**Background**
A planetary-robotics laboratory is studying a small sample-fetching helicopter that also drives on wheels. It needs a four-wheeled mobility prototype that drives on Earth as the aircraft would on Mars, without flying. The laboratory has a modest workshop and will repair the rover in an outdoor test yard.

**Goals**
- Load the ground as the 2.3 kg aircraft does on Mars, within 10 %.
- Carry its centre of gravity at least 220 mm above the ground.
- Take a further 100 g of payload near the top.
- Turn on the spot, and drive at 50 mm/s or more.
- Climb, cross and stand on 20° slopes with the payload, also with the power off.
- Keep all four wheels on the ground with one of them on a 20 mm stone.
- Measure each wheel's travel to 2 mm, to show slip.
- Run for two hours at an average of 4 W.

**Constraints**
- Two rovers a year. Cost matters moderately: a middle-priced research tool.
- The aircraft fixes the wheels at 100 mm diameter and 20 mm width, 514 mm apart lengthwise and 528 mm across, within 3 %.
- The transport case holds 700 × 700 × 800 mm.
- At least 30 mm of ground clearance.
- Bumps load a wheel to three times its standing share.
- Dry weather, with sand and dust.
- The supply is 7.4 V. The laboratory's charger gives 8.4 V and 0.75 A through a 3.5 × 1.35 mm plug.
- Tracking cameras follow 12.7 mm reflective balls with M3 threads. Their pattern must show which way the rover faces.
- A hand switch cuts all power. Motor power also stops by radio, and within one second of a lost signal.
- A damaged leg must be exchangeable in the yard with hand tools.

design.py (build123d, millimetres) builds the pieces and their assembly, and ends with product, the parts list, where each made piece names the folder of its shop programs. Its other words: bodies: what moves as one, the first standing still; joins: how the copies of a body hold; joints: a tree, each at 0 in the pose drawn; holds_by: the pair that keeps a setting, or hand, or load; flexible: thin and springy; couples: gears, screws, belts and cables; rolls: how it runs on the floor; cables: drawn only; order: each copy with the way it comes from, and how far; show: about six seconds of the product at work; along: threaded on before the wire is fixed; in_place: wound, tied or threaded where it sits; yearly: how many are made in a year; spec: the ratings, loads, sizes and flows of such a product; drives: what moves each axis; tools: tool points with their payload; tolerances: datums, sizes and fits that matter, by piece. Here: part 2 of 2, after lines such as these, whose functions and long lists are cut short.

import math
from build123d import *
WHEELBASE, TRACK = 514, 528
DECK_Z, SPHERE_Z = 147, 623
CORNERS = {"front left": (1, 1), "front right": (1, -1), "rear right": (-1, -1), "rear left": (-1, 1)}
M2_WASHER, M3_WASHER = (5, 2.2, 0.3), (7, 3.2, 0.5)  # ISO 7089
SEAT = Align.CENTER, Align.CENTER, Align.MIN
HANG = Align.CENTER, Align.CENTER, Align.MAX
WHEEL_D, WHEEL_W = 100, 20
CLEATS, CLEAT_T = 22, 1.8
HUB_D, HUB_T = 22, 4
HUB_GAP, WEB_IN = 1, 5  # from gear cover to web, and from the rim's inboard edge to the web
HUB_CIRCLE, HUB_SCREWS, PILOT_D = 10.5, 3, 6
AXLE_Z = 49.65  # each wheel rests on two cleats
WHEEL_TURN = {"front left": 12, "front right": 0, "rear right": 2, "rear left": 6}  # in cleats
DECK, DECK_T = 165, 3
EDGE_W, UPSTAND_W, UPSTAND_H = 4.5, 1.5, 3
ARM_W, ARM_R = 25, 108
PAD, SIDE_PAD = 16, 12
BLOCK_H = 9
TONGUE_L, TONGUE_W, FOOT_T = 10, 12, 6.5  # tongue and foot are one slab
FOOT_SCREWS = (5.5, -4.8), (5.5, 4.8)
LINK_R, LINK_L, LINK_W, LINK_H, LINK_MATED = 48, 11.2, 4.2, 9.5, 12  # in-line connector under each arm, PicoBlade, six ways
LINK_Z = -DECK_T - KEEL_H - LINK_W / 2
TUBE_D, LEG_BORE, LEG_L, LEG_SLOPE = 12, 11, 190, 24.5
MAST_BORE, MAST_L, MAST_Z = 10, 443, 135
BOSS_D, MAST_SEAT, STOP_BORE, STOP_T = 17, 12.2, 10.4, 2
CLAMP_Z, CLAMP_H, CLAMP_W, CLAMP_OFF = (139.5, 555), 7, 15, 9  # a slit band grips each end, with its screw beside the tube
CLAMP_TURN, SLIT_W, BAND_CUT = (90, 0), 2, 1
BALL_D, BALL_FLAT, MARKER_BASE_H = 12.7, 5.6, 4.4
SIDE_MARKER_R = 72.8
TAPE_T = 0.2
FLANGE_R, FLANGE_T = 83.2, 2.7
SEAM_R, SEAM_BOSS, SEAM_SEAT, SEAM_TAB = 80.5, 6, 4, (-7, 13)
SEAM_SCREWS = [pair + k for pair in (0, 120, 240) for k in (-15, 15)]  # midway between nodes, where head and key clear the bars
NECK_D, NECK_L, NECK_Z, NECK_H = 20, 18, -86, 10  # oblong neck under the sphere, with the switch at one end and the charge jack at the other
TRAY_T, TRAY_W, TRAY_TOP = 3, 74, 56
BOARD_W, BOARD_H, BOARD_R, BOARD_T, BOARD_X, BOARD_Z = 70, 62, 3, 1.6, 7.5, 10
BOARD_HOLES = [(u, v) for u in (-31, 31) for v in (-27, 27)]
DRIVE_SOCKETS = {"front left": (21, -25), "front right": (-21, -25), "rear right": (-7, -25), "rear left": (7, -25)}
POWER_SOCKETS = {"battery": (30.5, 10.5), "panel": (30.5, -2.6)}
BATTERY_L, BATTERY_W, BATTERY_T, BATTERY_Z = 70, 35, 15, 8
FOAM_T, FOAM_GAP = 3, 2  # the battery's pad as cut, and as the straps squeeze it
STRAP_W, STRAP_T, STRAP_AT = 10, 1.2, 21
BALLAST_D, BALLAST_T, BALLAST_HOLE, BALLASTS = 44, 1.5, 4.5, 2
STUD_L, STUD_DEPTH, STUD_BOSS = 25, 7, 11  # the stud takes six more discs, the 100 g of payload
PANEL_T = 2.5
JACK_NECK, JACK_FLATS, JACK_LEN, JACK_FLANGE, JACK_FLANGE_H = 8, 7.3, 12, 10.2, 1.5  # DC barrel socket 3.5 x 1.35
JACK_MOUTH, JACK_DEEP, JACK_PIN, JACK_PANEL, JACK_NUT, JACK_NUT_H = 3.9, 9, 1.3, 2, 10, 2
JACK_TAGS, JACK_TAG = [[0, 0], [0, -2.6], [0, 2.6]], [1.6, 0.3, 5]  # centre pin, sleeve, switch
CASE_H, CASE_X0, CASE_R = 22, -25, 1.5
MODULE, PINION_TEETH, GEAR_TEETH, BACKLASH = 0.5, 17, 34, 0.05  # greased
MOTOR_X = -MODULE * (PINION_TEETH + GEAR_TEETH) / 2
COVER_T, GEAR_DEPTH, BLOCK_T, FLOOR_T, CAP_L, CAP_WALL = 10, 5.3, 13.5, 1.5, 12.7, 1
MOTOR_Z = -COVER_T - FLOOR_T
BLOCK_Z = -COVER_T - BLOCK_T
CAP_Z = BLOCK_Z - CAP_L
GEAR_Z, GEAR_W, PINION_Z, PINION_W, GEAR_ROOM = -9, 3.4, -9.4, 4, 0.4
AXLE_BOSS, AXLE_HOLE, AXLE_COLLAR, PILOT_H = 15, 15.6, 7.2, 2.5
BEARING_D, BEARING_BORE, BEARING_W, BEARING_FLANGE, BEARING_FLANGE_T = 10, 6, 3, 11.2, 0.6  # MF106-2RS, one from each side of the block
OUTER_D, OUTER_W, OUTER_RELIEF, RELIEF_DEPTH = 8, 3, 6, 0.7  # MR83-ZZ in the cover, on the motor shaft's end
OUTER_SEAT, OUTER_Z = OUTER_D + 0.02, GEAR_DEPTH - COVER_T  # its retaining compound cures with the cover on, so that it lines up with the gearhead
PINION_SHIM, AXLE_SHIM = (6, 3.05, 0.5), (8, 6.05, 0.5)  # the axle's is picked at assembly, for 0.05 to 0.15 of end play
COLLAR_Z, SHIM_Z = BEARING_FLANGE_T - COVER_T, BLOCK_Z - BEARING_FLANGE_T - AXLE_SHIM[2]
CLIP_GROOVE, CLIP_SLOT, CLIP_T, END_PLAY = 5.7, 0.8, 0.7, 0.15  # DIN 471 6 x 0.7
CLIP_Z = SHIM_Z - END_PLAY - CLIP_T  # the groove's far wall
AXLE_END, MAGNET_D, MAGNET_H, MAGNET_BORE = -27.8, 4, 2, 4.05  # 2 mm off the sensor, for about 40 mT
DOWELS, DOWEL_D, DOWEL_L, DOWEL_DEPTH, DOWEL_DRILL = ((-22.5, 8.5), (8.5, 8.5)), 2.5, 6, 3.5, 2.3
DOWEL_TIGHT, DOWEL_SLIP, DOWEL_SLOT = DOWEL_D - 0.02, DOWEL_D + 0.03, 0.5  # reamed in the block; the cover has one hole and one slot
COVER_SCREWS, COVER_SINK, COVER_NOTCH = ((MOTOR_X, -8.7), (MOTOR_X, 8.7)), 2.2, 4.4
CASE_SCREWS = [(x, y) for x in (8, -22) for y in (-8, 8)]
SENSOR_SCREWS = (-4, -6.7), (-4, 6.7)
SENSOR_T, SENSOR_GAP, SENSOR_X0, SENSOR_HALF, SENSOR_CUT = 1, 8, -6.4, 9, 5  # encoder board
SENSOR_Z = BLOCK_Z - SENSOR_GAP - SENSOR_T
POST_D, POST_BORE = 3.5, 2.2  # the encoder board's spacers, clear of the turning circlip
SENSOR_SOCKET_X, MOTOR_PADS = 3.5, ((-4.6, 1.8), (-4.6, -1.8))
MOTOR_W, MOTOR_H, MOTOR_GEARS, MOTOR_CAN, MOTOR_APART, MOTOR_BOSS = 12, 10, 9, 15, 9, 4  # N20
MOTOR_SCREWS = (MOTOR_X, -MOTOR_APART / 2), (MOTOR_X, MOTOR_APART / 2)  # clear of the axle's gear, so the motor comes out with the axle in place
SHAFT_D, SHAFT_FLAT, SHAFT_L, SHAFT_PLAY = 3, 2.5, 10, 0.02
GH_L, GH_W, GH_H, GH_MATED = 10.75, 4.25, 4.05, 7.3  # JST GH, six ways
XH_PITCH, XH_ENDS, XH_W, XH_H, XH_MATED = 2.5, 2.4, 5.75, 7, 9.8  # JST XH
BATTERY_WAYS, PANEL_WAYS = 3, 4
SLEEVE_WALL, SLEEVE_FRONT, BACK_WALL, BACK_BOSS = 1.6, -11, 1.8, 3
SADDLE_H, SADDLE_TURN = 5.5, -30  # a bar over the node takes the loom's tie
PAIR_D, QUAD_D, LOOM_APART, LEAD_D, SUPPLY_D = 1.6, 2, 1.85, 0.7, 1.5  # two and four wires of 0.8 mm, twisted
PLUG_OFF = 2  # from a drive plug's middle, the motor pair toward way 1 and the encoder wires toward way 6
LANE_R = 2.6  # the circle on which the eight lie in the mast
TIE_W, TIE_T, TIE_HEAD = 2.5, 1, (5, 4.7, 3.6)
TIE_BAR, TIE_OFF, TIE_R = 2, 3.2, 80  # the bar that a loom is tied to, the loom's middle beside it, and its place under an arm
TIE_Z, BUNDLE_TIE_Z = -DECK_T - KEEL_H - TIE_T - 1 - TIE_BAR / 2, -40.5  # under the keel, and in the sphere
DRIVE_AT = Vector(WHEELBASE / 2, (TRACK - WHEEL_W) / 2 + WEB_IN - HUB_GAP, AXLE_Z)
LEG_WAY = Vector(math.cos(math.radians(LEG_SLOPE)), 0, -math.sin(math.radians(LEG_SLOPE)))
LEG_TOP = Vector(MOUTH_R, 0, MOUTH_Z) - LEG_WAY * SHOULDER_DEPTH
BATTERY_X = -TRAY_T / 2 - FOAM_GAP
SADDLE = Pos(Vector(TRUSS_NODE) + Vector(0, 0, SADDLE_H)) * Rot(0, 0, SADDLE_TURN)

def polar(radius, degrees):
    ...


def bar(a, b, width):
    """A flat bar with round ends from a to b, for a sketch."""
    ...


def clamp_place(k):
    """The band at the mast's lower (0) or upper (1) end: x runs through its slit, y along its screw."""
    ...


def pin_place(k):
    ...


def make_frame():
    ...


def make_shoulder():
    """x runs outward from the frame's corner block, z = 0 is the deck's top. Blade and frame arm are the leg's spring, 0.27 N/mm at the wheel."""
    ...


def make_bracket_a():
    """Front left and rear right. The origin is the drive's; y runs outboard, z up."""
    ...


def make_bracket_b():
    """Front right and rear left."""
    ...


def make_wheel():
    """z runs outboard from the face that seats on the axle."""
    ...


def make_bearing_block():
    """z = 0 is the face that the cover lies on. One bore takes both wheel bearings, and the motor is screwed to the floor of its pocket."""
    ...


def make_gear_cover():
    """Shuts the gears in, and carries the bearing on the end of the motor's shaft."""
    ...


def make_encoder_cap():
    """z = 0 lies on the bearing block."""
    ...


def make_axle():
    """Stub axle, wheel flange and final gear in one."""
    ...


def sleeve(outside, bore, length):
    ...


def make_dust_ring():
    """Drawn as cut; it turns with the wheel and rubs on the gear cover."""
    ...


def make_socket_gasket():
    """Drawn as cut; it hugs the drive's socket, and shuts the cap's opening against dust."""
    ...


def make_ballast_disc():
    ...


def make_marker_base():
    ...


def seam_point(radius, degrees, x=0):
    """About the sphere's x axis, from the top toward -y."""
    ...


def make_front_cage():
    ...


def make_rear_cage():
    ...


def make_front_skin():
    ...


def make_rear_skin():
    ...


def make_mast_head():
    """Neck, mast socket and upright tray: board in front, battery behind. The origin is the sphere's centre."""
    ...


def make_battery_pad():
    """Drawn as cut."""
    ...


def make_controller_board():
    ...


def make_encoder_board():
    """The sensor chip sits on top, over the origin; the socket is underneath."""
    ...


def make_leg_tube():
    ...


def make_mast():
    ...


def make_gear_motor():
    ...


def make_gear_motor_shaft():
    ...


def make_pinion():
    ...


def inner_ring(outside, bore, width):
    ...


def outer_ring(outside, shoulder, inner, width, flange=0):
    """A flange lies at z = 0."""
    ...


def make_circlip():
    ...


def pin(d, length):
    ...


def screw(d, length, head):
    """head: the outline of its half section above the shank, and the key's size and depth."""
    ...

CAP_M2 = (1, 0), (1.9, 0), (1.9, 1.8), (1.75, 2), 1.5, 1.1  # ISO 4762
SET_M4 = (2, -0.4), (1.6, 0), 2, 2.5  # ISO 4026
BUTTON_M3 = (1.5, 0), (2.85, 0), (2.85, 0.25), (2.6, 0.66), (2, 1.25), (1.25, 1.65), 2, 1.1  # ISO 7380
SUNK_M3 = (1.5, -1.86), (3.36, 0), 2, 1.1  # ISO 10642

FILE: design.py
SUNK_M16 = (0.8, -1), (1.5, -0.3), (1.5, 0), 0.9, 0.6  # ISO 14581


def lock_nut(d, flats):
    """ISO 10511."""
    with BuildPart() as nut:
        with BuildSketch():
            RegularPolygon(flats / 2, 6, major_radius=False)
        extrude(amount=0.8 * d)
        with Locations((0, 0, 0.8 * d)):
            Cone(0.475 * flats, 0.4 * flats, 0.2 * d + 1, align=SEAT)
        Cylinder(d / 2, d + 1, align=SEAT, mode=Mode.SUBTRACT)
    return nut.part


def make_cable_tie():
    """Closed round a bar along y and the loom beside it at +x, with its tail cut flush."""
    r = TIE_BAR / 2
    far = TIE_OFF + (LOOM_APART + QUAD_D) / 2 - r
    with BuildPart() as tie:
        with Locations((far + r + TIE_T / 2, 0, -r - TIE_HEAD[2] / 2)):
            Box(*TIE_HEAD)
            fillet(tie.edges().filter_by(Axis.Z), 1)
            Box(2 * TIE_T, TIE_W + 0.6, TIE_HEAD[2], mode=Mode.SUBTRACT)
            Box(TIE_T, TIE_W, TIE_HEAD[2])
        with BuildSketch(Plane.XZ):
            for size, mode in ((r + TIE_T, Mode.ADD), (r, Mode.SUBTRACT)):
                add(bar((0, 0), (far, 0), 2 * size), mode=mode)
                with Locations((far, 0)):
                    Rectangle(size, size, align=(Align.MIN, Align.MAX), mode=mode)
        extrude(amount=TIE_W / 2, both=True)
    return tie.part


def make_bundle_tie():
    """Closed round the back of the mast head's boss and the eight cables in it."""
    front = LANE_R + QUAD_D / 2
    with BuildPart() as tie:
        with Locations((front + TIE_HEAD[2] / 2, BOSS_D / 2 - 1, 0)):
            Box(*reversed(TIE_HEAD))
            fillet(tie.edges().filter_by(Axis.X), 1)
            Box(TIE_HEAD[2], 2 * TIE_T, TIE_W + 0.6, mode=Mode.SUBTRACT)
            Box(TIE_HEAD[2], TIE_T, TIE_W)
        for grow, mode in ((TIE_T, Mode.ADD), (0, Mode.SUBTRACT)):
            with BuildSketch():
                Circle(BOSS_D / 2 + grow)
                with Locations((front + grow, 0)):
                    Rectangle(BOSS_D, 2 * BOSS_D, align=(Align.MIN, Align.CENTER), mode=Mode.SUBTRACT)
            extrude(amount=TIE_W / 2, both=True, mode=mode)
    return tie.part


def insert(d, length):
    with BuildPart() as body:
        Cylinder((d + 1) / 2, length, align=HANG)
        Cylinder(d / 2, length, align=HANG, mode=Mode.SUBTRACT)
    return body.part


def make_marker_ball():
    with BuildPart() as ball:
        with Locations((0, 0, BALL_FLAT)):
            Sphere(BALL_D / 2)
        split(bisect_by=Plane.XY)
        Cylinder(1.5, 7.5, align=SEAT, mode=Mode.SUBTRACT)
    return ball.part


def make_heading_tape():
    with BuildPart() as tape:
        Box(SIDE_PAD - UPSTAND_W, PAD, TAPE_T, align=(Align.MAX, Align.CENTER, Align.MIN))
        Box(TAPE_T, PAD, UPSTAND_H, align=(Align.MAX, Align.CENTER, Align.MIN))
        with Locations((-TAPE_T, 0, UPSTAND_H)):
            Box(UPSTAND_W + TAPE_T, PAD, TAPE_T, align=(Align.MIN, Align.CENTER, Align.MIN))
    return tape.part


def socket(length, width, height):
    """A shrouded header, keyed by a slot in one wall."""
    with BuildPart() as body:
        Box(length, width, height, align=SEAT)
        with Locations((0, 0, 1)):
            Box(length - 2, width - 1.4, height, align=SEAT, mode=Mode.SUBTRACT)
        with Locations((0, width / 2, 2)):
            Box(2.6, 2, height, align=SEAT, mode=Mode.SUBTRACT)
    return body.part


def plug(length, width, mated):
    with BuildPart() as body:
        with Locations((0, 0, 1)):
            Box(length - 1.96, width - 1.4, mated - 1, align=SEAT)  # a little tight in its shroud
        with Locations((0, width / 2 - 0.5, 2.2)):
            Box(2.4, 1, mated - 2.2, align=SEAT)  # key, latch and finger grip
    return body.part


def xh_length(ways):
    return ways * XH_PITCH + XH_ENDS


def make_battery():
    with BuildPart() as pack:
        Box(BATTERY_L, BATTERY_W, BATTERY_T, align=SEAT)
        fillet(pack.edges(), 1.5)
    return pack.part


def make_battery_strap():
    """Round the battery and the tray; z runs across the strap."""
    length = BATTERY_T + FOAM_GAP + TRAY_T
    with BuildPart() as strap:
        with BuildSketch():
            with Locations((TRAY_T / 2 - length / 2, 0)):
                RectangleRounded(length + 2 * STRAP_T, BATTERY_W + 2 * STRAP_T, STRAP_T + 0.1)
                Rectangle(length, BATTERY_W, mode=Mode.SUBTRACT)
        extrude(amount=STRAP_W / 2, both=True)
    return strap.part


SWITCH_PIVOT, SWITCH_TILT, SWITCH_TERMINALS, SWITCH_DEPTH = 6.9, 12.5, (-4.7, 0), 13.9


def make_switch_body():
    with BuildPart() as body:
        Box(13.2, 7.9, 9.7, align=HANG)
        Cylinder(3, 9, align=SEAT)
        with Locations((0, 0, SWITCH_PIVOT - 2.4)):
            Cylinder(2.2, 9, align=SEAT, mode=Mode.SUBTRACT)
        with Locations(*[(x, 0, 0) for x in SWITCH_TERMINALS]):
            Box(0.8, 2, SWITCH_DEPTH, align=HANG)
    return body.part


def make_switch_nut():
    with BuildPart() as nut:
        with BuildSketch():
            RegularPolygon(4, 6, major_radius=False)
            Circle(3, mode=Mode.SUBTRACT)
        extrude(amount=2)
    return nut.part


def make_jack_body():
    """The flange seats on z = 0, and the plug enters from +z."""
    with BuildPart() as body:
        Cylinder(JACK_NECK / 2, JACK_LEN, align=HANG)
        Box(JACK_NECK, JACK_FLATS, 2 * JACK_LEN, mode=Mode.INTERSECT)
        Cylinder(JACK_FLANGE / 2, JACK_FLANGE_H, align=SEAT)
        chamfer(body.edges().group_by(Axis.Z)[-1], 0.5)
        with Locations((0, 0, JACK_FLANGE_H)):
            Cylinder(JACK_MOUTH / 2, JACK_DEEP, align=HANG, mode=Mode.SUBTRACT)
    return body.part


def make_jack_metal():
    wide, thick, long = JACK_TAG
    with BuildPart() as metal:
        with Locations((0, 0, JACK_FLANGE_H - JACK_DEEP)):
            Cylinder(JACK_PIN / 2, JACK_DEEP - 1, align=SEAT)
        fillet(metal.edges().group_by(Axis.Z)[-1], 0.3 * JACK_PIN)
        for x, y in JACK_TAGS:
            with Locations((x, y, -JACK_LEN - long / 2)):
                Box(wide, thick, long)
            with Locations(Location((x, y, -JACK_LEN - 0.65 * long), (90, 0, 0))):
                Cylinder(0.28 * wide, 2, mode=Mode.SUBTRACT)  # wire eye
    return metal.part


def make_jack_nut():
    with BuildPart() as nut:
        with BuildSketch(Plane.XY.offset(-JACK_PANEL)):
            RegularPolygon(JACK_NUT / 2, 6, major_radius=False, rotation=30)
            Circle(JACK_NECK / 2 + 0.02, mode=Mode.SUBTRACT)
        extrude(amount=-JACK_NUT_H)
    return nut.part


def make_switch_lever():
    with BuildPart() as lever:
        with Locations(Location((0, 0, SWITCH_PIVOT), (0, -SWITCH_TILT, 0))):
            Sphere(2.16)
            Cone(1, 1.45, 11.1, align=SEAT)
            with Locations((0, 0, 11.1)):
                Sphere(1.5)
    return lever.part


# ---- Places

HEADING = {name: math.degrees(math.atan2(sy, sx)) for name, (sx, sy) in CORNERS.items()}
ARMS = [Rot(0, 0, angle) for angle in HEADING.values()]
DRIVES = [Plane((sx * DRIVE_AT.X, sy * DRIVE_AT.Y, AXLE_Z), x_dir=(sx, 0, 0), z_dir=(0, sy, 0)).location for sx, sy in CORNERS.values()]
TURNS = [WHEEL_TURN[name] * 360 / CLEATS for name in CORNERS]
AXLES = [drive * Rot(0, 0, turn) for drive, turn in zip(DRIVES, TURNS)]
MOTORS = [drive * Pos(MOTOR_X, 0, MOTOR_Z) * Rot(0, 0, 90) for drive in DRIVES]
PINIONS = [motor * Rot(0, 0, 180 / PINION_TEETH - 90 - turn * GEAR_TEETH / PINION_TEETH) for motor, turn in zip(MOTORS, TURNS)]
BRACKETS = [Pos(drive.position) * Rot(0, 0, 90 - 90 * sy) for drive, (sx, sy) in zip(DRIVES, CORNERS.values())]
FLIP = Rot(180, 0, 0)
SENSOR_SOCKETS = [drive * Pos(SENSOR_SOCKET_X, 0, SENSOR_Z) * Rot(0, 0, 90) * FLIP for drive in DRIVES]
SPHERE = Pos(0, 0, SPHERE_Z)
FORWARD = Plane.YZ.location
BOARD = SPHERE * Pos(BOARD_X, 0, BOARD_Z) * FORWARD
BOARD_SOCKETS = [BOARD * Pos(*DRIVE_SOCKETS[name], BOARD_T) for name in CORNERS]
SUPPLY_SOCKET, PANEL_SOCKET = (BOARD * Pos(*at, BOARD_T) * Rot(0, 0, 90) for at in POWER_SOCKETS.values())
REARWARD = SPHERE * Pos(0, 0, BATTERY_Z) * FORWARD * FLIP
SWITCH = SPHERE * Pos(0, NECK_L, NECK_Z + PANEL_T) * Rot(0, 0, -90) * Rot(0, 180, 0)
JACK = SPHERE * Pos(0, -NECK_L, NECK_Z) * FLIP
CLAMPS = [clamp_place(k) * Pos(CLAMP_OFF, 0, 0) * Rot(90, 0, 0) for k in (0, 1)]
PINS = [pin_place(k) for k in (0, 1)]
LINKS = [arm * Plane((LINK_R + LINK_MATED, 0, DECK_Z + LINK_Z), x_dir=(0, 1, 0), z_dir=(-1, 0, 0)).location for arm in ARMS]
MARKERS = [*[Rot(0, 0, angle) * Pos(ARM_R - PAD / 2, 0, DECK_Z + BLOCK_H) for angle in (135, 225, 315)], *[Rot(0, 0, angle) * Pos(SIDE_MARKER_R, 0, DECK_Z) for angle in (180, 270)]]
SEAMS = [SPHERE * Pos(seam_point(SEAM_R, angle)) * Rot(0, -90, 0) for angle in SEAM_SCREWS]
SADDLE_AT, SADDLE_WAY, SADDLE_SIDE = DRIVE_AT + SADDLE.position, Vector(*polar(1, SADDLE_TURN)), Vector(*polar(1, SADDLE_TURN - 90))
TIES = [*[Plane((sx * SADDLE_AT.X, sy * SADDLE_AT.Y, SADDLE_AT.Z), x_dir=(sx * SADDLE_SIDE.X, sy * SADDLE_SIDE.Y, 0), z_dir=(0, 0, -1)).location for sx, sy in CORNERS.values()],
        *[arm * Pos(TIE_R, 0, DECK_Z + TIE_Z) * Rot(0, 0, 90 * sx * sy) for arm, (sx, sy) in zip(ARMS, CORNERS.values())]]
HUB_HOLES = [polar(HUB_CIRCLE / 2, k * 360 / HUB_SCREWS) for k in range(HUB_SCREWS)]
FEET = [arm * Pos(ARM_R + x, y, DECK_Z) for arm in ARMS for x, y in FOOT_SCREWS]


def each(places, piece, *spots):
    """A copy of the piece at every spot of every place."""
    return [place * spot * piece for place in places for spot in spots or [Pos()]]


def at(points, z, turn=Pos()):
    return [Pos(x, y, z) * turn for x, y in points]


if __name__ == "__main__":
    short_screw, long_screw, bracket_a, bracket_b = screw(2, 8, CAP_M2), screw(2, 12, CAP_M2), make_bracket_a(), make_bracket_b()
    bearings = Pos(0, 0, COLLAR_Z) * FLIP, Pos(0, 0, BLOCK_Z - BEARING_FLANGE_T)
    assembly = Compound(children=[
        Pos(0, 0, DECK_Z) * make_frame(),  # Frame-1
        *each(FEET, insert(3, 5)),  # Shoulder insert
        *each(ARMS, make_shoulder(), Pos(ARM_R, 0, DECK_Z)),  # Shoulder
        *each(FEET, screw(3, 12, BUTTON_M3), Pos(0, 0, FOOT_T)),  # Shoulder screw, thread lock
        *each(ARMS, make_leg_tube(), Plane(LEG_TOP, x_dir=(0, 1, 0), z_dir=LEG_WAY).location),  # Leg tube
        *each(BRACKETS[0::2], bracket_a),  # Wheel bracket A
        *each(BRACKETS[1::2], bracket_b),  # Wheel bracket B
        *each(DRIVES, make_bearing_block(), Pos(0, 0, -COVER_T)),  # Bearing block
        *each(DRIVES, pin(DOWEL_D, DOWEL_L), *at(DOWELS, -COVER_T - DOWEL_DEPTH)),  # Dowel
        *each(DRIVES, outer_ring(BEARING_D, 8.8, 7.7, BEARING_W, BEARING_FLANGE), *bearings),  # Bearing outer ring
        *each(DRIVES, inner_ring(7.7, BEARING_BORE, BEARING_W), *bearings),  # Bearing inner ring
        *each(MOTORS, make_gear_motor()),  # Gear motor
        *each(PINIONS, make_gear_motor_shaft()),  # Gear motor shaft
        *each(DRIVES, screw(1.6, 3, SUNK_M16), *at(MOTOR_SCREWS, -COVER_T)),  # Motor screw, thread lock
        *each(PINIONS, make_pinion(), Pos(0, 0, PINION_Z - MOTOR_Z)),  # Pinion
        *each(PINIONS, sleeve(*PINION_SHIM), *[Pos(0, 0, PINION_Z - MOTOR_Z + z) for z in (-PINION_SHIM[2], PINION_W)]),  # Pinion shim
        *each(MOTORS, outer_ring(OUTER_D, 6.8, 4.2, OUTER_W), Pos(0, 0, OUTER_Z - MOTOR_Z)),  # Pinion bearing outer ring
        *each(PINIONS, inner_ring(4.2, SHAFT_D, OUTER_W), Pos(0, 0, OUTER_Z - MOTOR_Z)),  # Pinion bearing inner ring
        *each(AXLES, make_axle()),  # Geared axle
        *each(DRIVES, sleeve(*AXLE_SHIM), Pos(0, 0, SHIM_Z)),  # Axle shim
        *each(DRIVES, make_circlip(), Pos(0, 0, CLIP_Z)),  # Circlip
        *each(DRIVES, pin(MAGNET_D, MAGNET_H), Pos(0, 0, AXLE_END)),  # Encoder magnet
        *each(DRIVES, make_gear_cover()),  # Gear cover
        *each(DRIVES, long_screw, *at(COVER_SCREWS, -COVER_SINK)),  # Cover screw, thread lock
        *each(DRIVES, sleeve(POST_D, POST_BORE, SENSOR_GAP), *at(SENSOR_SCREWS, BLOCK_Z - SENSOR_GAP)),  # Board spacer
        *each(DRIVES, make_encoder_board(), Pos(0, 0, SENSOR_Z)),  # Encoder board
        *each(DRIVES, long_screw, *at(SENSOR_SCREWS, SENSOR_Z, FLIP)),  # Encoder screw, thread lock
        *each(SENSOR_SOCKETS, make_socket_gasket()),  # Socket gasket
        *each(DRIVES, make_encoder_cap(), Pos(0, 0, BLOCK_Z)),  # Encoder cap
        *each(DRIVES, screw(2, 20, CAP_M2), *at(CASE_SCREWS, CAP_Z - BACK_BOSS, FLIP)),  # Drive screw, thread lock
        *each(DRIVES, make_dust_ring()),  # Dust ring
        *each(AXLES, make_wheel(), Pos(0, 0, HUB_GAP)),  # Wheel
        *each(AXLES, sleeve(*M2_WASHER), *at(HUB_HOLES, HUB_GAP + HUB_T)),  # Wheel washer
        *each(AXLES, short_screw, *at(HUB_HOLES, HUB_GAP + HUB_T + M2_WASHER[2])),  # Wheel screw, thread lock
        *each(SENSOR_SOCKETS + BOARD_SOCKETS, socket(GH_L, GH_W, GH_H)),  # Drive socket
        *each(SENSOR_SOCKETS + BOARD_SOCKETS, plug(GH_L, GH_W, GH_MATED)),  # Drive plug
        *each(LINKS, socket(LINK_L, LINK_W, LINK_H)),  # Leg socket
        *each(LINKS, plug(LINK_L, LINK_W, LINK_MATED)),  # Leg plug
        *each(TIES, make_cable_tie()),  # Cable tie
        SPHERE * Pos(0, 0, BUNDLE_TIE_Z) * make_bundle_tie(),  # Bundle tie-1
        Pos(0, 0, MAST_Z) * make_mast(),  # Mast-1
        *each(CLAMPS, insert(3, 5), FLIP * Pos(0, 0, CLAMP_W / 2)),  # Clamp insert
        *each(CLAMPS, sleeve(*M3_WASHER), Pos(0, 0, CLAMP_W / 2)),  # Mast washer
        *each(CLAMPS, screw(3, 16, BUTTON_M3), Pos(0, 0, CLAMP_W / 2 + M3_WASHER[2])),  # Clamp screw, thread lock
        *each(PINS, insert(3, 4)),  # Mast insert
        *each(PINS, screw(3, 5, BUTTON_M3)),  # Mast screw, thread lock
        SPHERE * make_mast_head(),  # Mast head-1
        SWITCH * make_switch_body(),  # Power switch-1
        SWITCH * make_switch_lever(),  # Power switch lever-1
        SWITCH * Pos(0, 0, PANEL_T) * make_switch_nut(),  # Switch nut-1
        JACK * make_jack_body(),  # Charge jack-1
        JACK * make_jack_metal(),  # Charge jack contacts-1
        JACK * Pos(0, 0, JACK_PANEL - PANEL_T) * Rot(0, 0, 30) * make_jack_nut(),  # Jack nut-1
        *each([BOARD], insert(2, 4), *at(BOARD_HOLES, 0)),  # Board insert
        BOARD * make_controller_board(),  # Controller board-1
        *each([BOARD], screw(2, 6, CAP_M2), *at(BOARD_HOLES, BOARD_T)),  # Board screw, thread lock
        SUPPLY_SOCKET * socket(xh_length(BATTERY_WAYS), XH_W, XH_H),  # Supply socket-1
        SUPPLY_SOCKET * plug(xh_length(BATTERY_WAYS), XH_W, XH_MATED),  # Supply plug-1
        PANEL_SOCKET * socket(xh_length(PANEL_WAYS), XH_W, XH_H),  # Panel socket-1
        PANEL_SOCKET * plug(xh_length(PANEL_WAYS), XH_W, XH_MATED),  # Panel plug-1
        REARWARD * Pos(0, 0, TRAY_T / 2) * make_battery_pad(),  # Battery pad-1
        REARWARD * Pos(0, 0, -BATTERY_X) * make_battery(),  # Battery-1
        *each([SPHERE * Pos(0, side * STRAP_AT, BATTERY_Z) * Rot(90, 0, 0) for side in (-1, 1)], make_battery_strap()),  # Battery strap
        SPHERE * Pos(0, 0, TRAY_TOP) * insert(4, 6),  # Ballast insert-1
        *each([SPHERE * Pos(0, 0, TRAY_TOP + k * BALLAST_T) for k in range(BALLASTS)], make_ballast_disc()),  # Ballast disc
        SPHERE * Pos(0, 0, TRAY_TOP + STUD_L - STUD_DEPTH) * screw(4, STUD_L, SET_M4),  # Ballast stud, thread lock-1
        SPHERE * Pos(0, 0, TRAY_TOP + BALLASTS * BALLAST_T) * lock_nut(4, 7),  # Ballast nut-1
        SPHERE * make_front_cage(),  # Front cage-1
        SPHERE * make_rear_cage(),  # Rear cage-1
        SPHERE * make_front_skin(),  # Front skin-1
        SPHERE * make_rear_skin(),  # Rear skin-1
        *each(SEAMS, insert(2, 4)),  # Seam insert
        *each(SEAMS, sleeve(*M2_WASHER), Pos(0, 0, SEAM_SEAT)),  # Seam washer
        *each(SEAMS, short_screw, Pos(0, 0, SEAM_SEAT + M2_WASHER[2])),  # Seam screw
        *each(MARKERS, make_marker_base()),  # Marker base
        *each(MARKERS, screw(3, 10, SUNK_M3), Pos(0, 0, 0.1) * FLIP),  # Marker screw, thread lock
        *each(MARKERS, make_marker_ball(), Pos(0, 0, MARKER_BASE_H)),  # Marker ball
        Pos(DECK / 2 - UPSTAND_W, 0, DECK_Z) * make_heading_tape(),  # Heading tape-1
    ])

# ---- Wiring

SHOULDER_BOW = {"front left": 10.5, "front right": 14, "rear right": 25, "rear left": 10.5}  # how far each loom swings out beside its blade
WHEEL_LOOP = {"front left": (261, 259), "front right": (276, 274), "rear right": (268, 252), "rear left": (283, 281)}  # and how far its two service loops reach along x


class Slack(Vector):
    """A corner where a cable hangs free, and takes as wide a bend as its neighbours leave."""


def cable(d, finish, points):
    """Along a line of straights, with its corners rounded."""
    points = [p if isinstance(p, Vector) else Vector(p) for p in points]
    runs = [b - a for a, b in zip(points, points[1:])]
    marks = [(points[0], runs[0])]
    for corner, before, after in zip(points[1:], runs, runs[1:]):
        lead = min(before.length, after.length) / 2 if isinstance(corner, Slack) else 3.3 * d * math.tan(math.radians(before.get_angle(after)) / 2)
        marks += [(corner - before.normalized() * lead, before), (corner + after.normalized() * lead, after)]
    marks.append((points[-1], runs[-1]))
    marks = [m for m, last in zip(marks, [None, *marks]) if not last or (m[0] - last[0]).length > d / 2]
    return {"d": d, "finish": finish, "through": [["chassis", [round(v, 2) for v in point], [round(v, 3) for v in way.normalized()]] for point, way in marks]}


def spot(place, *point):
    return (place * Pos(*point)).position


def corner_point(name, r, across, z):
    """From the mast along a corner's arm, and across it toward that corner's side."""
    sx, sy = CORNERS[name]
    return Vector(sx * (r - across) / math.sqrt(2), sy * (r + across) / math.sqrt(2), z)


def loom_side(name, core):
    """The side on which a cable runs; core is 1 for the motor pair, -1 for the encoder wires. The corners are mirrored, but their keyed plugs are not."""
    sx, sy = CORNERS[name]
    return -sx * sy * core


def mast_loom(k, name, core):
    """From the controller down the mast to the connector under an arm. A rear loom's motor pair crosses in front of its encoder wires, under the board."""
    (sx, sy), side = CORNERS[name], loom_side(name, core)
    arm = lambda *point: corner_point(name, *point)
    lane, board, link = polar(LANE_R, -22.5 * side), spot(BOARD_SOCKETS[k], PLUG_OFF * core, 0, GH_MATED), DECK_Z + LINK_Z
    top, low = arm(*lane, MAST_Z + MAST_L + 13 - 1.5 * sx), MAST_Z - STOP_T - 7
    turn, fan = board.X + 10 - sx * 2 + PAIR_D * 2 * (sx < 0 < core), DRIVE_SOCKETS[name][0] - PLUG_OFF * side * sy
    return [board, (turn, board.Y, board.Z), (turn, (fan + top.Y) / 2, top.Z), top, arm(*lane, low),
            arm(18, -1.6 * side, low), arm(LINK_R - 10, -2.4 * side, link), arm(LINK_R, -2.4 * side, link)]


def leg_loom(k, name, core):
    """From that connector round the shoulder and through the leg to a drive."""
    (sx, sy), side = CORNERS[name], loom_side(name, core)
    apart, bow, link, tie = LOOM_APART / 2 * side, SHOULDER_BOW[name], DECK_Z + LINK_Z, DECK_Z + TIE_Z
    plan = lambda x, y, z: Vector(sx * x, sy * y, z)
    arm = lambda *point: corner_point(name, *point)
    leg = lambda along, across, up: arm(LEG_TOP.X + along * LEG_WAY.X - up * LEG_WAY.Z, across, LEG_TOP.Z + along * LEG_WAY.Z + up * LEG_WAY.X)
    foot, lean = Vector(DRIVE_AT.X + SENSOR_SOCKET_X, 0, AXLE_Z), Vector(WHEEL_LOOP[name][side < 0] - DRIVE_AT.X - SENSOR_SOCKET_X, 0, CASE_H)
    loop = lambda share, y: plan(*(foot + lean * share + Vector(-lean.Z, 0, lean.X).normalized() * apart + Vector(0, y, 0)))
    tied = lambda along: plan(*(SADDLE_AT + SADDLE_WAY * along + SADDLE_SIDE * (TIE_OFF + apart)))
    start, end = LINK_R + LINK_MATED, spot(DRIVES[k], SENSOR_SOCKET_X, PLUG_OFF * core, SENSOR_Z - GH_MATED)
    return [
        arm(start, -2.4 * side, link), arm(start + 5, -2.4 * side, link), arm(TIE_R - 6, TIE_OFF - apart, tie), arm(TIE_R + 6, TIE_OFF - apart, tie),
        *map(Slack, (arm(96, 7 + bow / 4 - apart, tie), arm(113, max(bow, 13) - apart, tie + 3), arm(127, bow + 1 - apart, DECK_Z + 6 + apart))),
        leg(-19, 3.6 + bow / 6, 1.2 + apart), leg(-13, 3.2, 0.9 + apart), leg(-4, 3.2, 0.9 + apart), leg(20, -apart, 1.5), leg(30, -apart, 1.5), leg(LEG_L + 1, 1.2 - apart, 2.5),
        *map(Slack, (tied(-6), tied(6), loop(1, 215), loop(0.85, 196), loop(0.05, 193), end - Vector(0, sy * 10, 0))), end]


def motor_leads(drive):
    low = MOTOR_Z - MOTOR_GEARS - MOTOR_CAN - 2
    ways = [[(MOTOR_X + 0.9, math.copysign(4, y), low), (x - 4, y, low), (x, y, low), (x, y, SENSOR_Z)] for x, y in MOTOR_PADS]
    return [cable(LEAD_D, finish, [spot(drive, *p) for p in points]) for finish, points in zip(("red PTFE", "black PTFE"), ways)]


def contact(place, ways, n):
    """Where the wire of an XH plug's n-th contact leaves it."""
    return spot(place, (n - (ways + 1) / 2) * XH_PITCH, 0, XH_MATED)


def battery_lead(n):
    end, out = contact(SUPPLY_SOCKET, BATTERY_WAYS, n), BATTERY_L / 2 + 11
    start = Vector(BATTERY_X - BATTERY_T / 2 - 2, BATTERY_L / 2, end.Z)
    return [start, (start.X, out, end.Z), (end.X + 9, out, end.Z), (end.X + 9, end.Y, end.Z), end]


def panel_lead(n, start):
    """From a tag of the switch or the charge jack to the n-th contact of their plug."""
    end = contact(PANEL_SOCKET, PANEL_WAYS, n)
    out = end.X + 9 + 2 * n
    return [start, start + Vector(0, 0, 6), (out, start.Y, SPHERE_Z - 48 + 2 * n), (out, end.Y, SPHERE_Z - 22), (out, end.Y, end.Z), end]


# ---- Assembly


def names(piece, k=0, count=1):
    """The copies of a piece that belong to the k-th corner."""
    return [f"{piece}-{k * count + n + 1}" for n in range(count)]


def put(copies, way, travel):
    return {"put": [copies] if isinstance(copies, str) else copies, "from": [round(v, 4) for v in Vector(way)], "travel": travel}


def group(name, *steps):
    return {"group": name, "steps": list(steps)}


def drive_steps(k, name):
    """One drive cartridge, built on the bench. Each wheel bearing is pushed on by its inner ring, and slides into the block as far as its flange.
    The motor's two leads are soldered on before the cap."""
    out, n = Vector(0, CORNERS[name][1], 0), k + 1
    bearing = lambda j: [f"Bearing outer ring-{2 * k + j}", f"Bearing inner ring-{2 * k + j}"]
    shims = names("Pinion shim", k, 2)
    return [
        group(f"{name} axle", {"put": [f"Geared axle-{n}"]}, put(bearing(1), -out, 22)),
        group(f"{name} cover", {"put": [f"Gear cover-{n}"]}, put([f"Pinion bearing outer ring-{n}", f"Pinion bearing inner ring-{n}"], -out, 12)),
        group(f"{name} encoder", {"put": [f"Encoder board-{n}"]}, put(f"Drive socket-{n}", -out, 8)),
        group(f"{name} drive", {"put": [f"Bearing block-{n}"]}, put(names("Dowel", k, 2), out, 10), put(f"@{name} axle", out, 24), put(bearing(2), -out, 10),
              put(f"Axle shim-{n}", -out, 8), put(f"Circlip-{n}", -out, 8), put(f"Encoder magnet-{n}", -out, 8),
              put([f"Gear motor-{n}", f"Gear motor shaft-{n}"], -out, 30), put(names("Motor screw, thread lock", k, 2), out, 18), *[put(copy, out, 16) for copy in (shims[0], f"Pinion-{n}", shims[1])],
              put(f"@{name} cover", out, 16), put(names("Cover screw, thread lock", k, 2), out, 20), put(names("Board spacer", k, 2), -out, 18), put(f"@{name} encoder", -out, 14),
              put(names("Encoder screw, thread lock", k, 2), -out, 22), put(f"Socket gasket-{n}", -out, 10), put(f"Encoder cap-{n}", -out, 20))]


def bracket_name(k):
    return f"Wheel bracket {'AB'[k % 2]}-{k // 2 + 1}"

def leg_steps(k, name):
    """One leg, glued, wired and tested on the bench. Its loom is drawn through before the wheel's end gets its plug."""
    out, along, n = Vector(0, CORNERS[name][1], 0), LEG_WAY.rotate(Axis.Z, HEADING[name]), k + 1
    return [
        group(f"{name} leg", {"put": [f"Shoulder-{n}"]}, put(f"Leg tube-{n}", along, 30), put(bracket_name(k), along, 25),
              put(f"@{name} drive", out, 40), put(names("Drive screw, thread lock", k, 4), -out, 24), put(f"Drive plug-{n}", -out, 10), {"put": [f"Cable tie-{n}"], "in_place": "tied"},
              put(f"Dust ring-{n}", out, 8), put(f"Wheel-{n}", out, 16), put(names("Wheel washer", k, HUB_SCREWS), out, 20), put(names("Wheel screw, thread lock", k, HUB_SCREWS), out, 26)),
        group(f"{name} link", {"put": [f"Leg socket-{n}"]}, put(f"Leg plug-{n}", Vector(*polar(-1, HEADING[name])), 12))]


def corner_steps(k, name):
    return [put(f"@{name} leg", Vector(*polar(1, HEADING[name])), 24), put(names("Shoulder screw, thread lock", k, 2), UP, 20), put(f"@{name} link", -UP, 12)]


def corner_joins(k):
    n = k + 1
    return [[f"Leg tube-{n}", f"Shoulder-{n}", "glue"], [f"Leg tube-{n}", bracket_name(k), "glue"],
            [f"Encoder magnet-{n}", f"Geared axle-{n}", "glue"], [f"Circlip-{n}", f"Geared axle-{n}", "snap"],
            [f"Drive socket-{n}", f"Encoder board-{n}", "solder"], [f"Drive socket-{n + 4}", "Controller board-1", "solder"],
            *[[f"Drive plug-{j}", f"Drive socket-{j}", "press"] for j in (n, n + 4)], [f"Leg plug-{n}", f"Leg socket-{n}", "press"], [f"Leg socket-{n}", "Frame-1", "snap"],
            *[[copy, f"Bearing block-{n}", "press"] for copy in names("Dowel", k, 2)], *[[copy, f"Geared axle-{n}", "press"] for copy in names("Bearing inner ring", k, 2)],
            [f"Pinion bearing outer ring-{n}", f"Gear cover-{n}", "glue"],
            *[[copy, "Frame-1", "press"] for copy in names("Shoulder insert", k, 2)], [f"Cable tie-{n}", bracket_name(k), "tie"], [f"Cable tie-{n + 4}", "Frame-1", "tie"]]


def printed(folder, finish):
    return {"folder": folder, "material": "PA12", "finish": finish}


def stainless(size):
    return {"bought": size, "finish": "stainless steel"}


def clamp_way(k):
    """The side from which a clamp's screw goes in."""
    return Vector(*polar(1, CLAMP_TURN[k] - 90))


def socket_inserts(k):
    return [put(f"Mast insert-{k + 1}", -LEFT, 10), put(f"Clamp insert-{k + 1}", -clamp_way(k), 10)]


def clamp_steps(k):
    return [put(f"Mast screw, thread lock-{k + 1}", -LEFT, 10), put(f"Mast washer-{k + 1}", clamp_way(k), 6), put(f"Clamp screw, thread lock-{k + 1}", clamp_way(k), 20)]


def thread(d, pitch, start, end, male=False):
    return {"male": male, "d": d, "pitch": pitch, "from": list(start), "to": list(end)}


UP, FRONT, LEFT = Vector(0, 0, 1), Vector(1, 0, 0), Vector(0, 1, 0)
RATIO = GEAR_TEETH / PINION_TEETH
MOTOR = "micro metal gear motor N20, 6 V, 30 rpm, 0.06 N m"
BEARING = "flanged sealed stainless ball bearing MF106-2RS, 6 x 10 x 3"
PINION_BEARING = "shielded stainless ball bearing MR83-ZZ, 3 x 8 x 3"
CHARGE_JACK = "DC barrel socket, panel 3.5 x 1.35, M8, 12 V 1 A"
TOGGLE = "miniature toggle switch MTS-101, M6 x 0.75 bush, single pole, 3 A 30 V DC"

product = {
    "name": "Four-wheeled planetary mobility prototype (skid-steered test rover)",
    "yearly": 2,
    "pieces": {
        "Frame": printed("frame", "white plastic"),
        "Shoulder": printed("shoulder", "white plastic"),
        "Wheel bracket A": printed("bracket_a", "#d9ab7c plastic"),
        "Wheel bracket B": printed("bracket_b", "#d9ab7c plastic"),
        "Wheel": printed("wheel", "black plastic"),
        "Encoder cap": printed("encoder_cap", "black plastic"),
        "Mast head": printed("mast_head", "dark grey plastic"),
        "Front cage": printed("front_cage", "#a3a8bb plastic"),
        "Rear cage": printed("rear_cage", "#a3a8bb plastic"),
        "Marker base": printed("marker_base", "black plastic"),
        "Front skin": {"folder": "front_skin", "material": "PC", "finish": "#ece6f2 plastic"},
        "Rear skin": {"folder": "rear_skin", "material": "PC", "finish": "#ece6f2 plastic"},
        "Bearing block": {"folder": "bearing_block", "material": "aluminium 6061-T6", "finish": "natural anodised aluminium"},
        "Gear cover": {"folder": "gear_cover", "material": "aluminium 6061-T6", "finish": "black anodised"},
        "Geared axle": {"folder": "axle", "material": "aluminium 7075-T6", "finish": "grey anodised aluminium"},
        "Ballast disc": {"folder": "ballast_disc", "material": "stainless steel 304", "finish": "stainless steel"},
        "Dust ring": {"folder": "dust_ring", "material": "felt", "finish": "dark grey felt"},
        "Socket gasket": {"folder": "socket_gasket", "material": "foam", "finish": "black foam"},
        "Battery pad": {"folder": "battery_pad", "material": "foam", "finish": "black foam"},
        "Controller board": {"folder": "controller_board", "material": "FR4", "finish": "green"},
        "Encoder board": {"folder": "encoder_board", "material": "FR4", "finish": "green"},
        "Leg tube": {"bought": "roll-wrapped carbon fibre tube 12 x 11, cut to 190, both ends notched in one clamping", "material": "carbon fibre and epoxy", "finish": "#252326 plastic", "grams": 5.3},
        "Mast": {"bought": "roll-wrapped carbon fibre tube 12 x 10, cut to 443, one wall drilled twice", "material": "carbon fibre and epoxy", "finish": "#191616 plastic", "grams": 23.8},
        "Gear motor": {"bought": MOTOR, "material": "steel", "finish": "zinc steel", "grams": 8.5,
                       "threads": [thread(1.6, 0.35, (side * MOTOR_APART / 2, 0, 0), (side * MOTOR_APART / 2, 0, -1.5)) for side in (-1, 1)]},
        "Gear motor shaft": {"bought": MOTOR, "material": "steel", "finish": "steel", "grams": 1.5},
        "Pinion": {"bought": "stock spur gear, module 0.5, 17 teeth, 4 wide, D bore 3 x 2.5", "material": "stainless steel", "finish": "stainless steel", "grams": 1.5},
        "Pinion shim": {"bought": "shim ring 3 x 6 x 0.5, steel, DIN 988", "material": "steel", "finish": "steel", "grams": 0.08},
        "Pinion bearing outer ring": {"bought": PINION_BEARING, "material": "stainless steel", "finish": "stainless steel", "grams": 0.45},
        "Pinion bearing inner ring": {"bought": PINION_BEARING, "material": "stainless steel", "finish": "stainless steel", "grams": 0.15},
        "Axle shim": {"bought": "shim ring 6 x 8 x 0.5, from a set in steps of 0.1", "material": "stainless steel", "finish": "stainless steel", "grams": 0.09},
        "Board spacer": {"bought": "aluminium round spacer M2 x 8, plain, outside 3.5", "material": "aluminium", "finish": "aluminium", "grams": 0.13},
        "Bearing outer ring": {"bought": BEARING, "material": "stainless steel", "finish": "stainless steel", "grams": 0.5},
        "Bearing inner ring": {"bought": BEARING, "material": "stainless steel", "finish": "stainless steel", "grams": 0.3},
        "Circlip": {"bought": "shaft circlip DIN 471 6 x 0.7, groove 5.7 x 0.8", "material": "spring steel", "finish": "blackened spring steel", "grams": 0.14, "flexible": True},
        "Encoder magnet": {"bought": "neodymium disc magnet 4 x 2, N35, magnetised across its diameter", "material": "neodymium", "finish": "nickel plated", "grams": 0.19},
        "Dowel": stainless("ISO2338 2.5x6"),
        "Motor screw, thread lock": {"bought": "countersunk hexalobular screw ISO 14581 M1.6 x 3", "material": "stainless steel", "finish": "stainless steel", "grams": 0.06,
                                     "threads": [thread(1.6, 0.35, (0, 0, -1), (0, 0, -3), male=True)]},
        "Cover screw, thread lock": stainless("ISO4762 M2x12"),
        "Wheel screw, thread lock": stainless("ISO4762 M2x8"),
        "Seam screw": stainless("ISO4762 M2x8"),  # not locked: the sphere is opened to trim the ballast
        "Encoder screw, thread lock": stainless("ISO4762 M2x12"),
        "Drive screw, thread lock": stainless("ISO4762 M2x20"),
        "Board screw, thread lock": stainless("ISO4762 M2x6"),
        "Ballast stud, thread lock": stainless("ISO4026 M4x25"),
        "Ballast nut": stainless("ISO10511 M4"),
        "Wheel washer": stainless("ISO7089 M2"),
        "Seam washer": stainless("ISO7089 M2"),
        "Mast washer": stainless("ISO7089 M3"),
        "Shoulder screw, thread lock": stainless("ISO7380 M3x12"),
        "Clamp screw, thread lock": stainless("ISO7380 M3x16"),
        "Mast screw, thread lock": stainless("ISO7380 M3x5"),
        "Marker screw, thread lock": stainless("ISO10642 M3x10"),
        "Shoulder insert": {"bought": "INSERT M3x5"},
        "Clamp insert": {"bought": "INSERT M3x5"},
        "Mast insert": {"bought": "INSERT M3x4"},
        "Board insert": {"bought": "INSERT M2x4"},
        "Seam insert": {"bought": "INSERT M2x4"},
        "Ballast insert": {"bought": "INSERT M4x6"},
        "Cable tie": {"bought": "cable tie 2.5 x 100, nylon, 80 N", "material": "pa66", "finish": "black nylon", "grams": 0.15, "flexible": True},
        "Bundle tie": {"bought": "cable tie 2.5 x 100, nylon, 80 N", "material": "pa66", "finish": "black nylon", "grams": 0.25, "flexible": True},
        "Drive socket": {"bought": "JST GH socket BM06B-GHS-TBT, 6 ways, 1 A", "material": "nylon, tinned brass", "finish": "white plastic", "grams": 0.25},
        "Drive plug": {"bought": "JST GH latching plug GHR-06V-S, 6 ways, 1 A", "material": "nylon, tinned bronze", "finish": "white plastic", "grams": 0.15},
        "Leg socket": {"bought": "Molex PicoBlade in-line housing 51047-0600, 6 ways, 1 A", "material": "nylon, tinned bronze", "finish": "black plastic", "grams": 0.35},
        "Leg plug": {"bought": "Molex PicoBlade plug 51021-0600, 6 ways, 1 A", "material": "nylon, tinned bronze", "finish": "black plastic", "grams": 0.15},
        "Supply socket": {"bought": "JST XH socket B3B-XH-A, 3 ways, 3 A", "material": "nylon, tinned brass", "finish": "white plastic", "grams": 0.35},
        "Supply plug": {"bought": "JST XH plug XHP-3, 3 ways, 3 A", "material": "nylon, tinned bronze", "finish": "white plastic", "grams": 0.3},
        "Panel socket": {"bought": "JST XH socket B4B-XH-A, 4 ways, 3 A", "material": "nylon, tinned brass", "finish": "white plastic", "grams": 0.45},
        "Panel plug": {"bought": "JST XH plug XHP-4, 4 ways, 3 A", "material": "nylon, tinned bronze", "finish": "white plastic", "grams": 0.4},
        "Battery": {"bought": "lithium polymer battery pack 2S, 7.4 V, 1.5 Ah, with protection board, balancer and 10k thermistor, three leads", "material": "lithium polymer", "finish": "dark grey plastic", "grams": 78},
        "Charge jack": {"bought": CHARGE_JACK, "material": "pa6, glass-filled", "finish": "black plastic", "grams": 0.79, "threads": [thread(JACK_NECK, 0.75, (0, 0, -JACK_LEN), (0, 0, 0), male=True)]},
        "Charge jack contacts": {"bought": CHARGE_JACK, "material": "brass, nickel-plated", "finish": "nickel", "grams": 0.18},
        "Jack nut": {"bought": CHARGE_JACK, "material": "brass, nickel-plated", "finish": "nickel", "grams": 0.62, "threads": [thread(JACK_NECK, 0.75, (0, 0, -3.9), (0, 0, -2.1))]},
        "Battery strap": {"bought": "hook-and-loop strap 10 mm", "material": "nylon webbing", "finish": "black fabric", "grams": 0.8, "flexible": True},
        "Power switch": {"bought": TOGGLE, "material": "brass", "finish": "nickel plated", "grams": 3, "threads": [thread(6, 0.75, (0, 0, 0.5), (0, 0, 9), male=True)]},
        "Switch nut": {"bought": "thin panel nut M6 x 0.75, 8 across flats", "material": "brass", "finish": "nickel plated", "grams": 0.4, "threads": [thread(6, 0.75, (0, 0, 0), (0, 0, 2))]},
        "Power switch lever": {"bought": TOGGLE, "material": "brass", "finish": "chrome", "grams": 0.9},
        "Marker ball": {"bought": "retroreflective motion capture marker 12.7 mm, M3", "material": "plastic", "finish": "#c9c6d8 plastic", "grams": 1.1,
                        "threads": [thread(3, 0.5, (0, 0, 0), (0, 0, 7))]},
        "Heading tape": {"bought": "blue masking tape 16 mm", "material": "paper tape", "finish": "#3f9bf5 plastic", "grams": 0.05, "flexible": True},
    },
    "bodies": {
        "chassis": ["Frame-1"],
        **{f"{name} wheel": [*[f"{piece}-{k + 1}" for piece in ("Wheel", "Geared axle", "Axle shim", "Circlip", "Encoder magnet", "Dust ring")],
                             *names("Bearing inner ring", k, 2), *names("Wheel washer", k, HUB_SCREWS), *names("Wheel screw, thread lock", k, HUB_SCREWS)] for k, name in enumerate(CORNERS)},
        **{f"{name} pinion": [*[f"{piece}-{k + 1}" for piece in ("Pinion", "Gear motor shaft", "Pinion bearing inner ring")], *names("Pinion shim", k, 2)] for k, name in enumerate(CORNERS)},
        "switch lever": ["Power switch lever-1"],
    },
    "joins": [
        *[join for k in range(4) for join in corner_joins(k)],
        *[join for n, host in enumerate(("Frame-1", "Mast head-1"), 1) for join in (["Mast-1", host, "clamp"], [f"Mast insert-{n}", host, "press"], [f"Clamp insert-{n}", host, "press"])],
        *[[copy, "Mast head-1", "press"] for copy in names("Board insert", 0, 4) + ["Ballast insert-1"]],
        *[[copy, "Front cage-1", "press"] for copy in names("Seam insert", 0, 6)],
        *[join for name in ("Supply", "Panel") for join in ([f"{name} socket-1", "Controller board-1", "solder"], [f"{name} plug-1", f"{name} socket-1", "press"])],
        ["Bundle tie-1", "Mast head-1", "tie"],
        *[[copy, "Frame-1", "glue"] for copy in names("Marker base", 0, 5) + ["Heading tape-1"]],
        *[[copy, held, "tie"] for copy in names("Battery strap", 0, 2) for held in ("Battery-1", "Mast head-1")],
        ["Battery pad-1", "Mast head-1", "glue"], ["Front skin-1", "Front cage-1", "glue"], ["Rear skin-1", "Rear cage-1", "glue"],
    ],
    "joints": [
        *[{"name": f"{name} wheel", "type": "hinge", "on": "chassis", "moves": f"{name} wheel", "at": drive.position, "axis": LEFT} for name, drive in zip(CORNERS, DRIVES)],
        *[{"name": f"{name} pinion", "type": "hinge", "on": "chassis", "moves": f"{name} pinion", "at": motor.position, "axis": LEFT} for name, motor in zip(CORNERS, MOTORS)],
        {"name": "power switch", "type": "hinge", "on": "chassis", "moves": "switch lever", "at": spot(SWITCH, 0, 0, SWITCH_PIVOT), "axis": FRONT, "range": [0, 2 * SWITCH_TILT],
         "holds_by": ["Power switch lever-1", "Power switch-1"]},  # off at 0, toward the mast, so that it is pinched off without pushing the rover
    ],
    "couples": [{"follows": f"{name} pinion", "drive": f"{name} wheel", "ratio": -RATIO, "between": [f"Pinion-{k + 1}", f"Geared axle-{k + 1}"]} for k, name in enumerate(CORNERS)],
    # The motor (15 ohm; 0.22 N m and 0.4 A stalled) gives a steady 0.06 N m, through 2 : 1. The bridges chop it at 0.25 A, which is 0.13 N m,
    # half of what strips its gearhead, and 0.25 N m at the wheel. With a bearing on each side of the pinion, the gearhead takes 6 of the mesh's 15 N.
    # The speed is that without load, and falls to 65 degrees a second at the rated torque
    "drives": [{"joint": f"{name} wheel", "by": [f"Gear motor-{k + 1}", f"Gear motor shaft-{k + 1}"], "rated": 0.11, "peak": 0.25, "speed": 90, "brake": False} for k, name in enumerate(CORNERS)],
    "rolls": {"along": FRONT, "wheels": [[f"{name} wheel", f"Wheel-{k + 1}"] for k, name in enumerate(CORNERS)]},
    "tools": [{"on": "Mast head-1", "at": [0, 0, SPHERE_Z + TRAY_TOP + (BALLASTS + 3) * BALLAST_T], "payload_kg": 0.1}],
    # Rails: VBAT, 7.4 V and 1.4 A at most, from the pack through plug, 3 A fuse, power switch and reverse-polarity MOSFET;
    #   VMOT, 7.4 V and 1 A, for bridges and relay coils, from VBAT through the stop MOSFET, which is open unless the controller holds RUN high;
    #   +3V3, 0.6 A, from VBAT through a step-down converter, for controller, inertial sensor and encoders.
    # Charging: an 8.4 V, 0.75 A lithium charger goes in the jack under the sphere, and feeds the pack through a diode and the fuse, with the switch on or off.
    #   The pack's third lead takes its thermistor to the controller. New firmware goes in by radio.
    # Motors: two DRV8848 give one bridge a wheel, pulsed to a mean of 6 V and limited to 0.25 A; the red pair of each loom carries it to the
    #   encoder board, and two short leads from there to the motor's terminals.
    # Holding: there is no friction brake. Two relays short all four motors whenever RUN is low or the power is off; that and the gearheads' friction hold it.
    # Encoders: a TLE5012B E1000 behind each axle, sold set to 4096 counts a turn, gives A and B to the controller's counters through the black four-core.
    # The inertial sensor and the radio are on the controller board. The power switch under the sphere cuts everything.
    # Holding the motors to 6 V, and dropping RUN on a radio stop, 0.5 s without signal, a pack over 55 C or 25 degrees of tilt (laden, it tips at 39),
    #   is left to firmware, which isn't written here
    # All looms are wired alike, way to way through their three connectors: 1 and 2 the motor, 3 ground, 4 A, 5 B, 6 +3V3.
    # Each loom is a twisted pair and a twisted four of 28 AWG, drawn as two round cables, and parts at a connector under its arm
    "cables": [
        *[cable(d, finish, loom(k, name, core)) for k, name in enumerate(CORNERS) for loom in (mast_loom, leg_loom) for core, d, finish in ((1, PAIR_D, "red PTFE"), (-1, QUAD_D, "black PTFE"))],
        *[lead for drive in DRIVES for lead in motor_leads(drive)],
        *[cable(d, finish, battery_lead(n)) for n, d, finish in ((1, SUPPLY_D, "red silicone"), (2, SUPPLY_D, "black silicone"), (3, 1, "white silicone"))],
        *[cable(SUPPLY_D, "red silicone", panel_lead(n, spot(SWITCH, x, 0, -SWITCH_DEPTH))) for n, x in zip((1, 4), SWITCH_TERMINALS)],
        *[cable(SUPPLY_D, finish, panel_lead(n, spot(JACK, *tag, -JACK_LEN - JACK_TAG[2]))) for n, finish, tag in zip((3, 2), ("red silicone", "black silicone"), JACK_TAGS)],
    ],
    "order": [
        *[step for k, name in enumerate(CORNERS) for step in drive_steps(k, name) + leg_steps(k, name)],
        group("controller", {"put": ["Controller board-1"]}, put(names("Drive socket", 1, 4) + ["Supply socket-1", "Panel socket-1"], FRONT, 12)),
        group("head", {"put": ["Mast head-1"]}, put(names("Board insert", 0, 4), FRONT, 10), put("Ballast insert-1", UP, 10), *socket_inserts(1),
              {"put": ["Power switch-1", "Power switch lever-1"], "path": [[0, 0, 9.5], [0, 2.8, 12.5], [0, 0, 8], [30, 0, 0]]}, {"put": ["Switch nut-1"], "path": [[0, 0, -7], [0, -2.8, -12.5]]},
              put("Jack nut-1", UP, 12), put(["Charge jack-1", "Charge jack contacts-1"], -UP, 20),
              put("@controller", FRONT, 12), put(names("Board screw, thread lock", 0, 4), FRONT, 16), put("Panel plug-1", FRONT, 12), put("Battery pad-1", -FRONT, 22),
              put("Ballast stud, thread lock-1", UP, 10), *[put(copy, UP, 22) for copy in names("Ballast disc", 0, BALLASTS) + ["Ballast nut-1"]]),
        group("front half", {"put": ["Front cage-1"]}, put(names("Seam insert", 0, 6), -FRONT, 8), put("Front skin-1", -FRONT, 85)),
        group("rear half", {"put": ["Rear cage-1"]}, put("Rear skin-1", FRONT, 85)),
        *[group(f"marker {n}", {"put": [f"Marker base-{n}"]}, put(f"Marker screw, thread lock-{n}", -UP, 14), put(f"Marker ball-{n}", UP, 10)) for n in range(1, 6)],
        {"put": ["Frame-1"]}, put(names("Shoulder insert", 0, 8), UP, 14), *socket_inserts(0),
        put("Mast-1", UP, 65), *clamp_steps(0), put("@head", UP, 50), *clamp_steps(1),
        # The four mast looms come finished and tested; their plugs pass the bore one at a time.
        put(names("Drive plug", 1, 4), FRONT, 12), {"put": ["Bundle tie-1"], "in_place": "tied"},
        *[step for k, name in enumerate(CORNERS) for step in corner_steps(k, name)], {"put": names("Cable tie", 1, 4), "in_place": "tied"},
        put("Battery-1", -FRONT, 22), {"put": names("Battery strap", 0, 2), "in_place": "tied"}, put("Supply plug-1", FRONT, 12),
        *[put(f"@marker {n}", UP, 20) for n in range(1, 6)], put("Heading tape-1", UP, 10),
        put("@front half", FRONT, 50), put("@rear half", -FRONT, 50),
        *[{"put": [f"{piece}-{n}"], "path": [[-10, 0, 0], list(seam_point(12, angle))]} for n, angle in enumerate(SEAM_SCREWS, 1) for piece in ("Seam washer", "Seam screw")],
    ],
    "show": [
        {"move": {"power switch": 2 * SWITCH_TILT}, "seconds": 0.5},
        {"move": {"roll": 235}, "seconds": 3, "steady": True},
        {"move": {"roll": 0}, "seconds": 3, "steady": True},
    ],
    "tolerances": {
        "Bearing block": {"general": "ISO 2768-mK", "datums": [[-4, 7, 0], [0, 0, -5]],
                          "features": [{"at": [0, 0, -5], "d": BEARING_D, "size": "H7"}, {"at": [0, 7, -BLOCK_T], "place": 0.1},
                                       *[{"at": [*place, -2], "d": DOWEL_TIGHT, "size": "H7", "position": 0.03} for place in DOWELS]]},
        "Gear cover": {"general": "ISO 2768-mK", "datums": [[-20, 0, -COVER_T], [*DOWELS[0], 1 - COVER_T]],
                       "features": [{"at": [*DOWELS[0], 1 - COVER_T], "d": DOWEL_SLIP, "size": "H7"}, {"at": [MOTOR_X, 0, OUTER_Z + 1.5], "d": OUTER_SEAT, "size": "H7", "position": 0.03}]},
        "Geared axle": {"general": "ISO 2768-mK", "datums": [[AXLE_BOSS / 2 - 2, 0, GEAR_Z], [BEARING_BORE / 2, 0, BLOCK_Z + 1]],
                        "features": [{"at": [BEARING_BORE / 2, 0, BLOCK_Z + 1], "size": "js6"}, {"at": [CLIP_GROOVE / 2 + 0.08, 0, CLIP_Z], "place": 0.1}]},
    },
    # The mass is an estimate: on Earth it loads the wheels as the 2.3 kg helicopter would on Mars.
    "spec": {"grams": 850, "size": [WHEELBASE + WHEEL_D, TRACK + WHEEL_W, SPHERE_Z + FLANGE_R], "volts": 7.4, "watts": 4, "run_hours": 2, "use": "outdoor test rover",
             # A wheel's share of the unladen weight at 3 g, and the drives' peak.
             "loads": [{"on": "Wheel-1", "newtons": 6.4, "way": UP, "at": [WHEELBASE / 2, TRACK / 2, 0]}, *[{"joint": f"{name} wheel", "newton_metres": 0.25} for name in CORNERS]]},
}
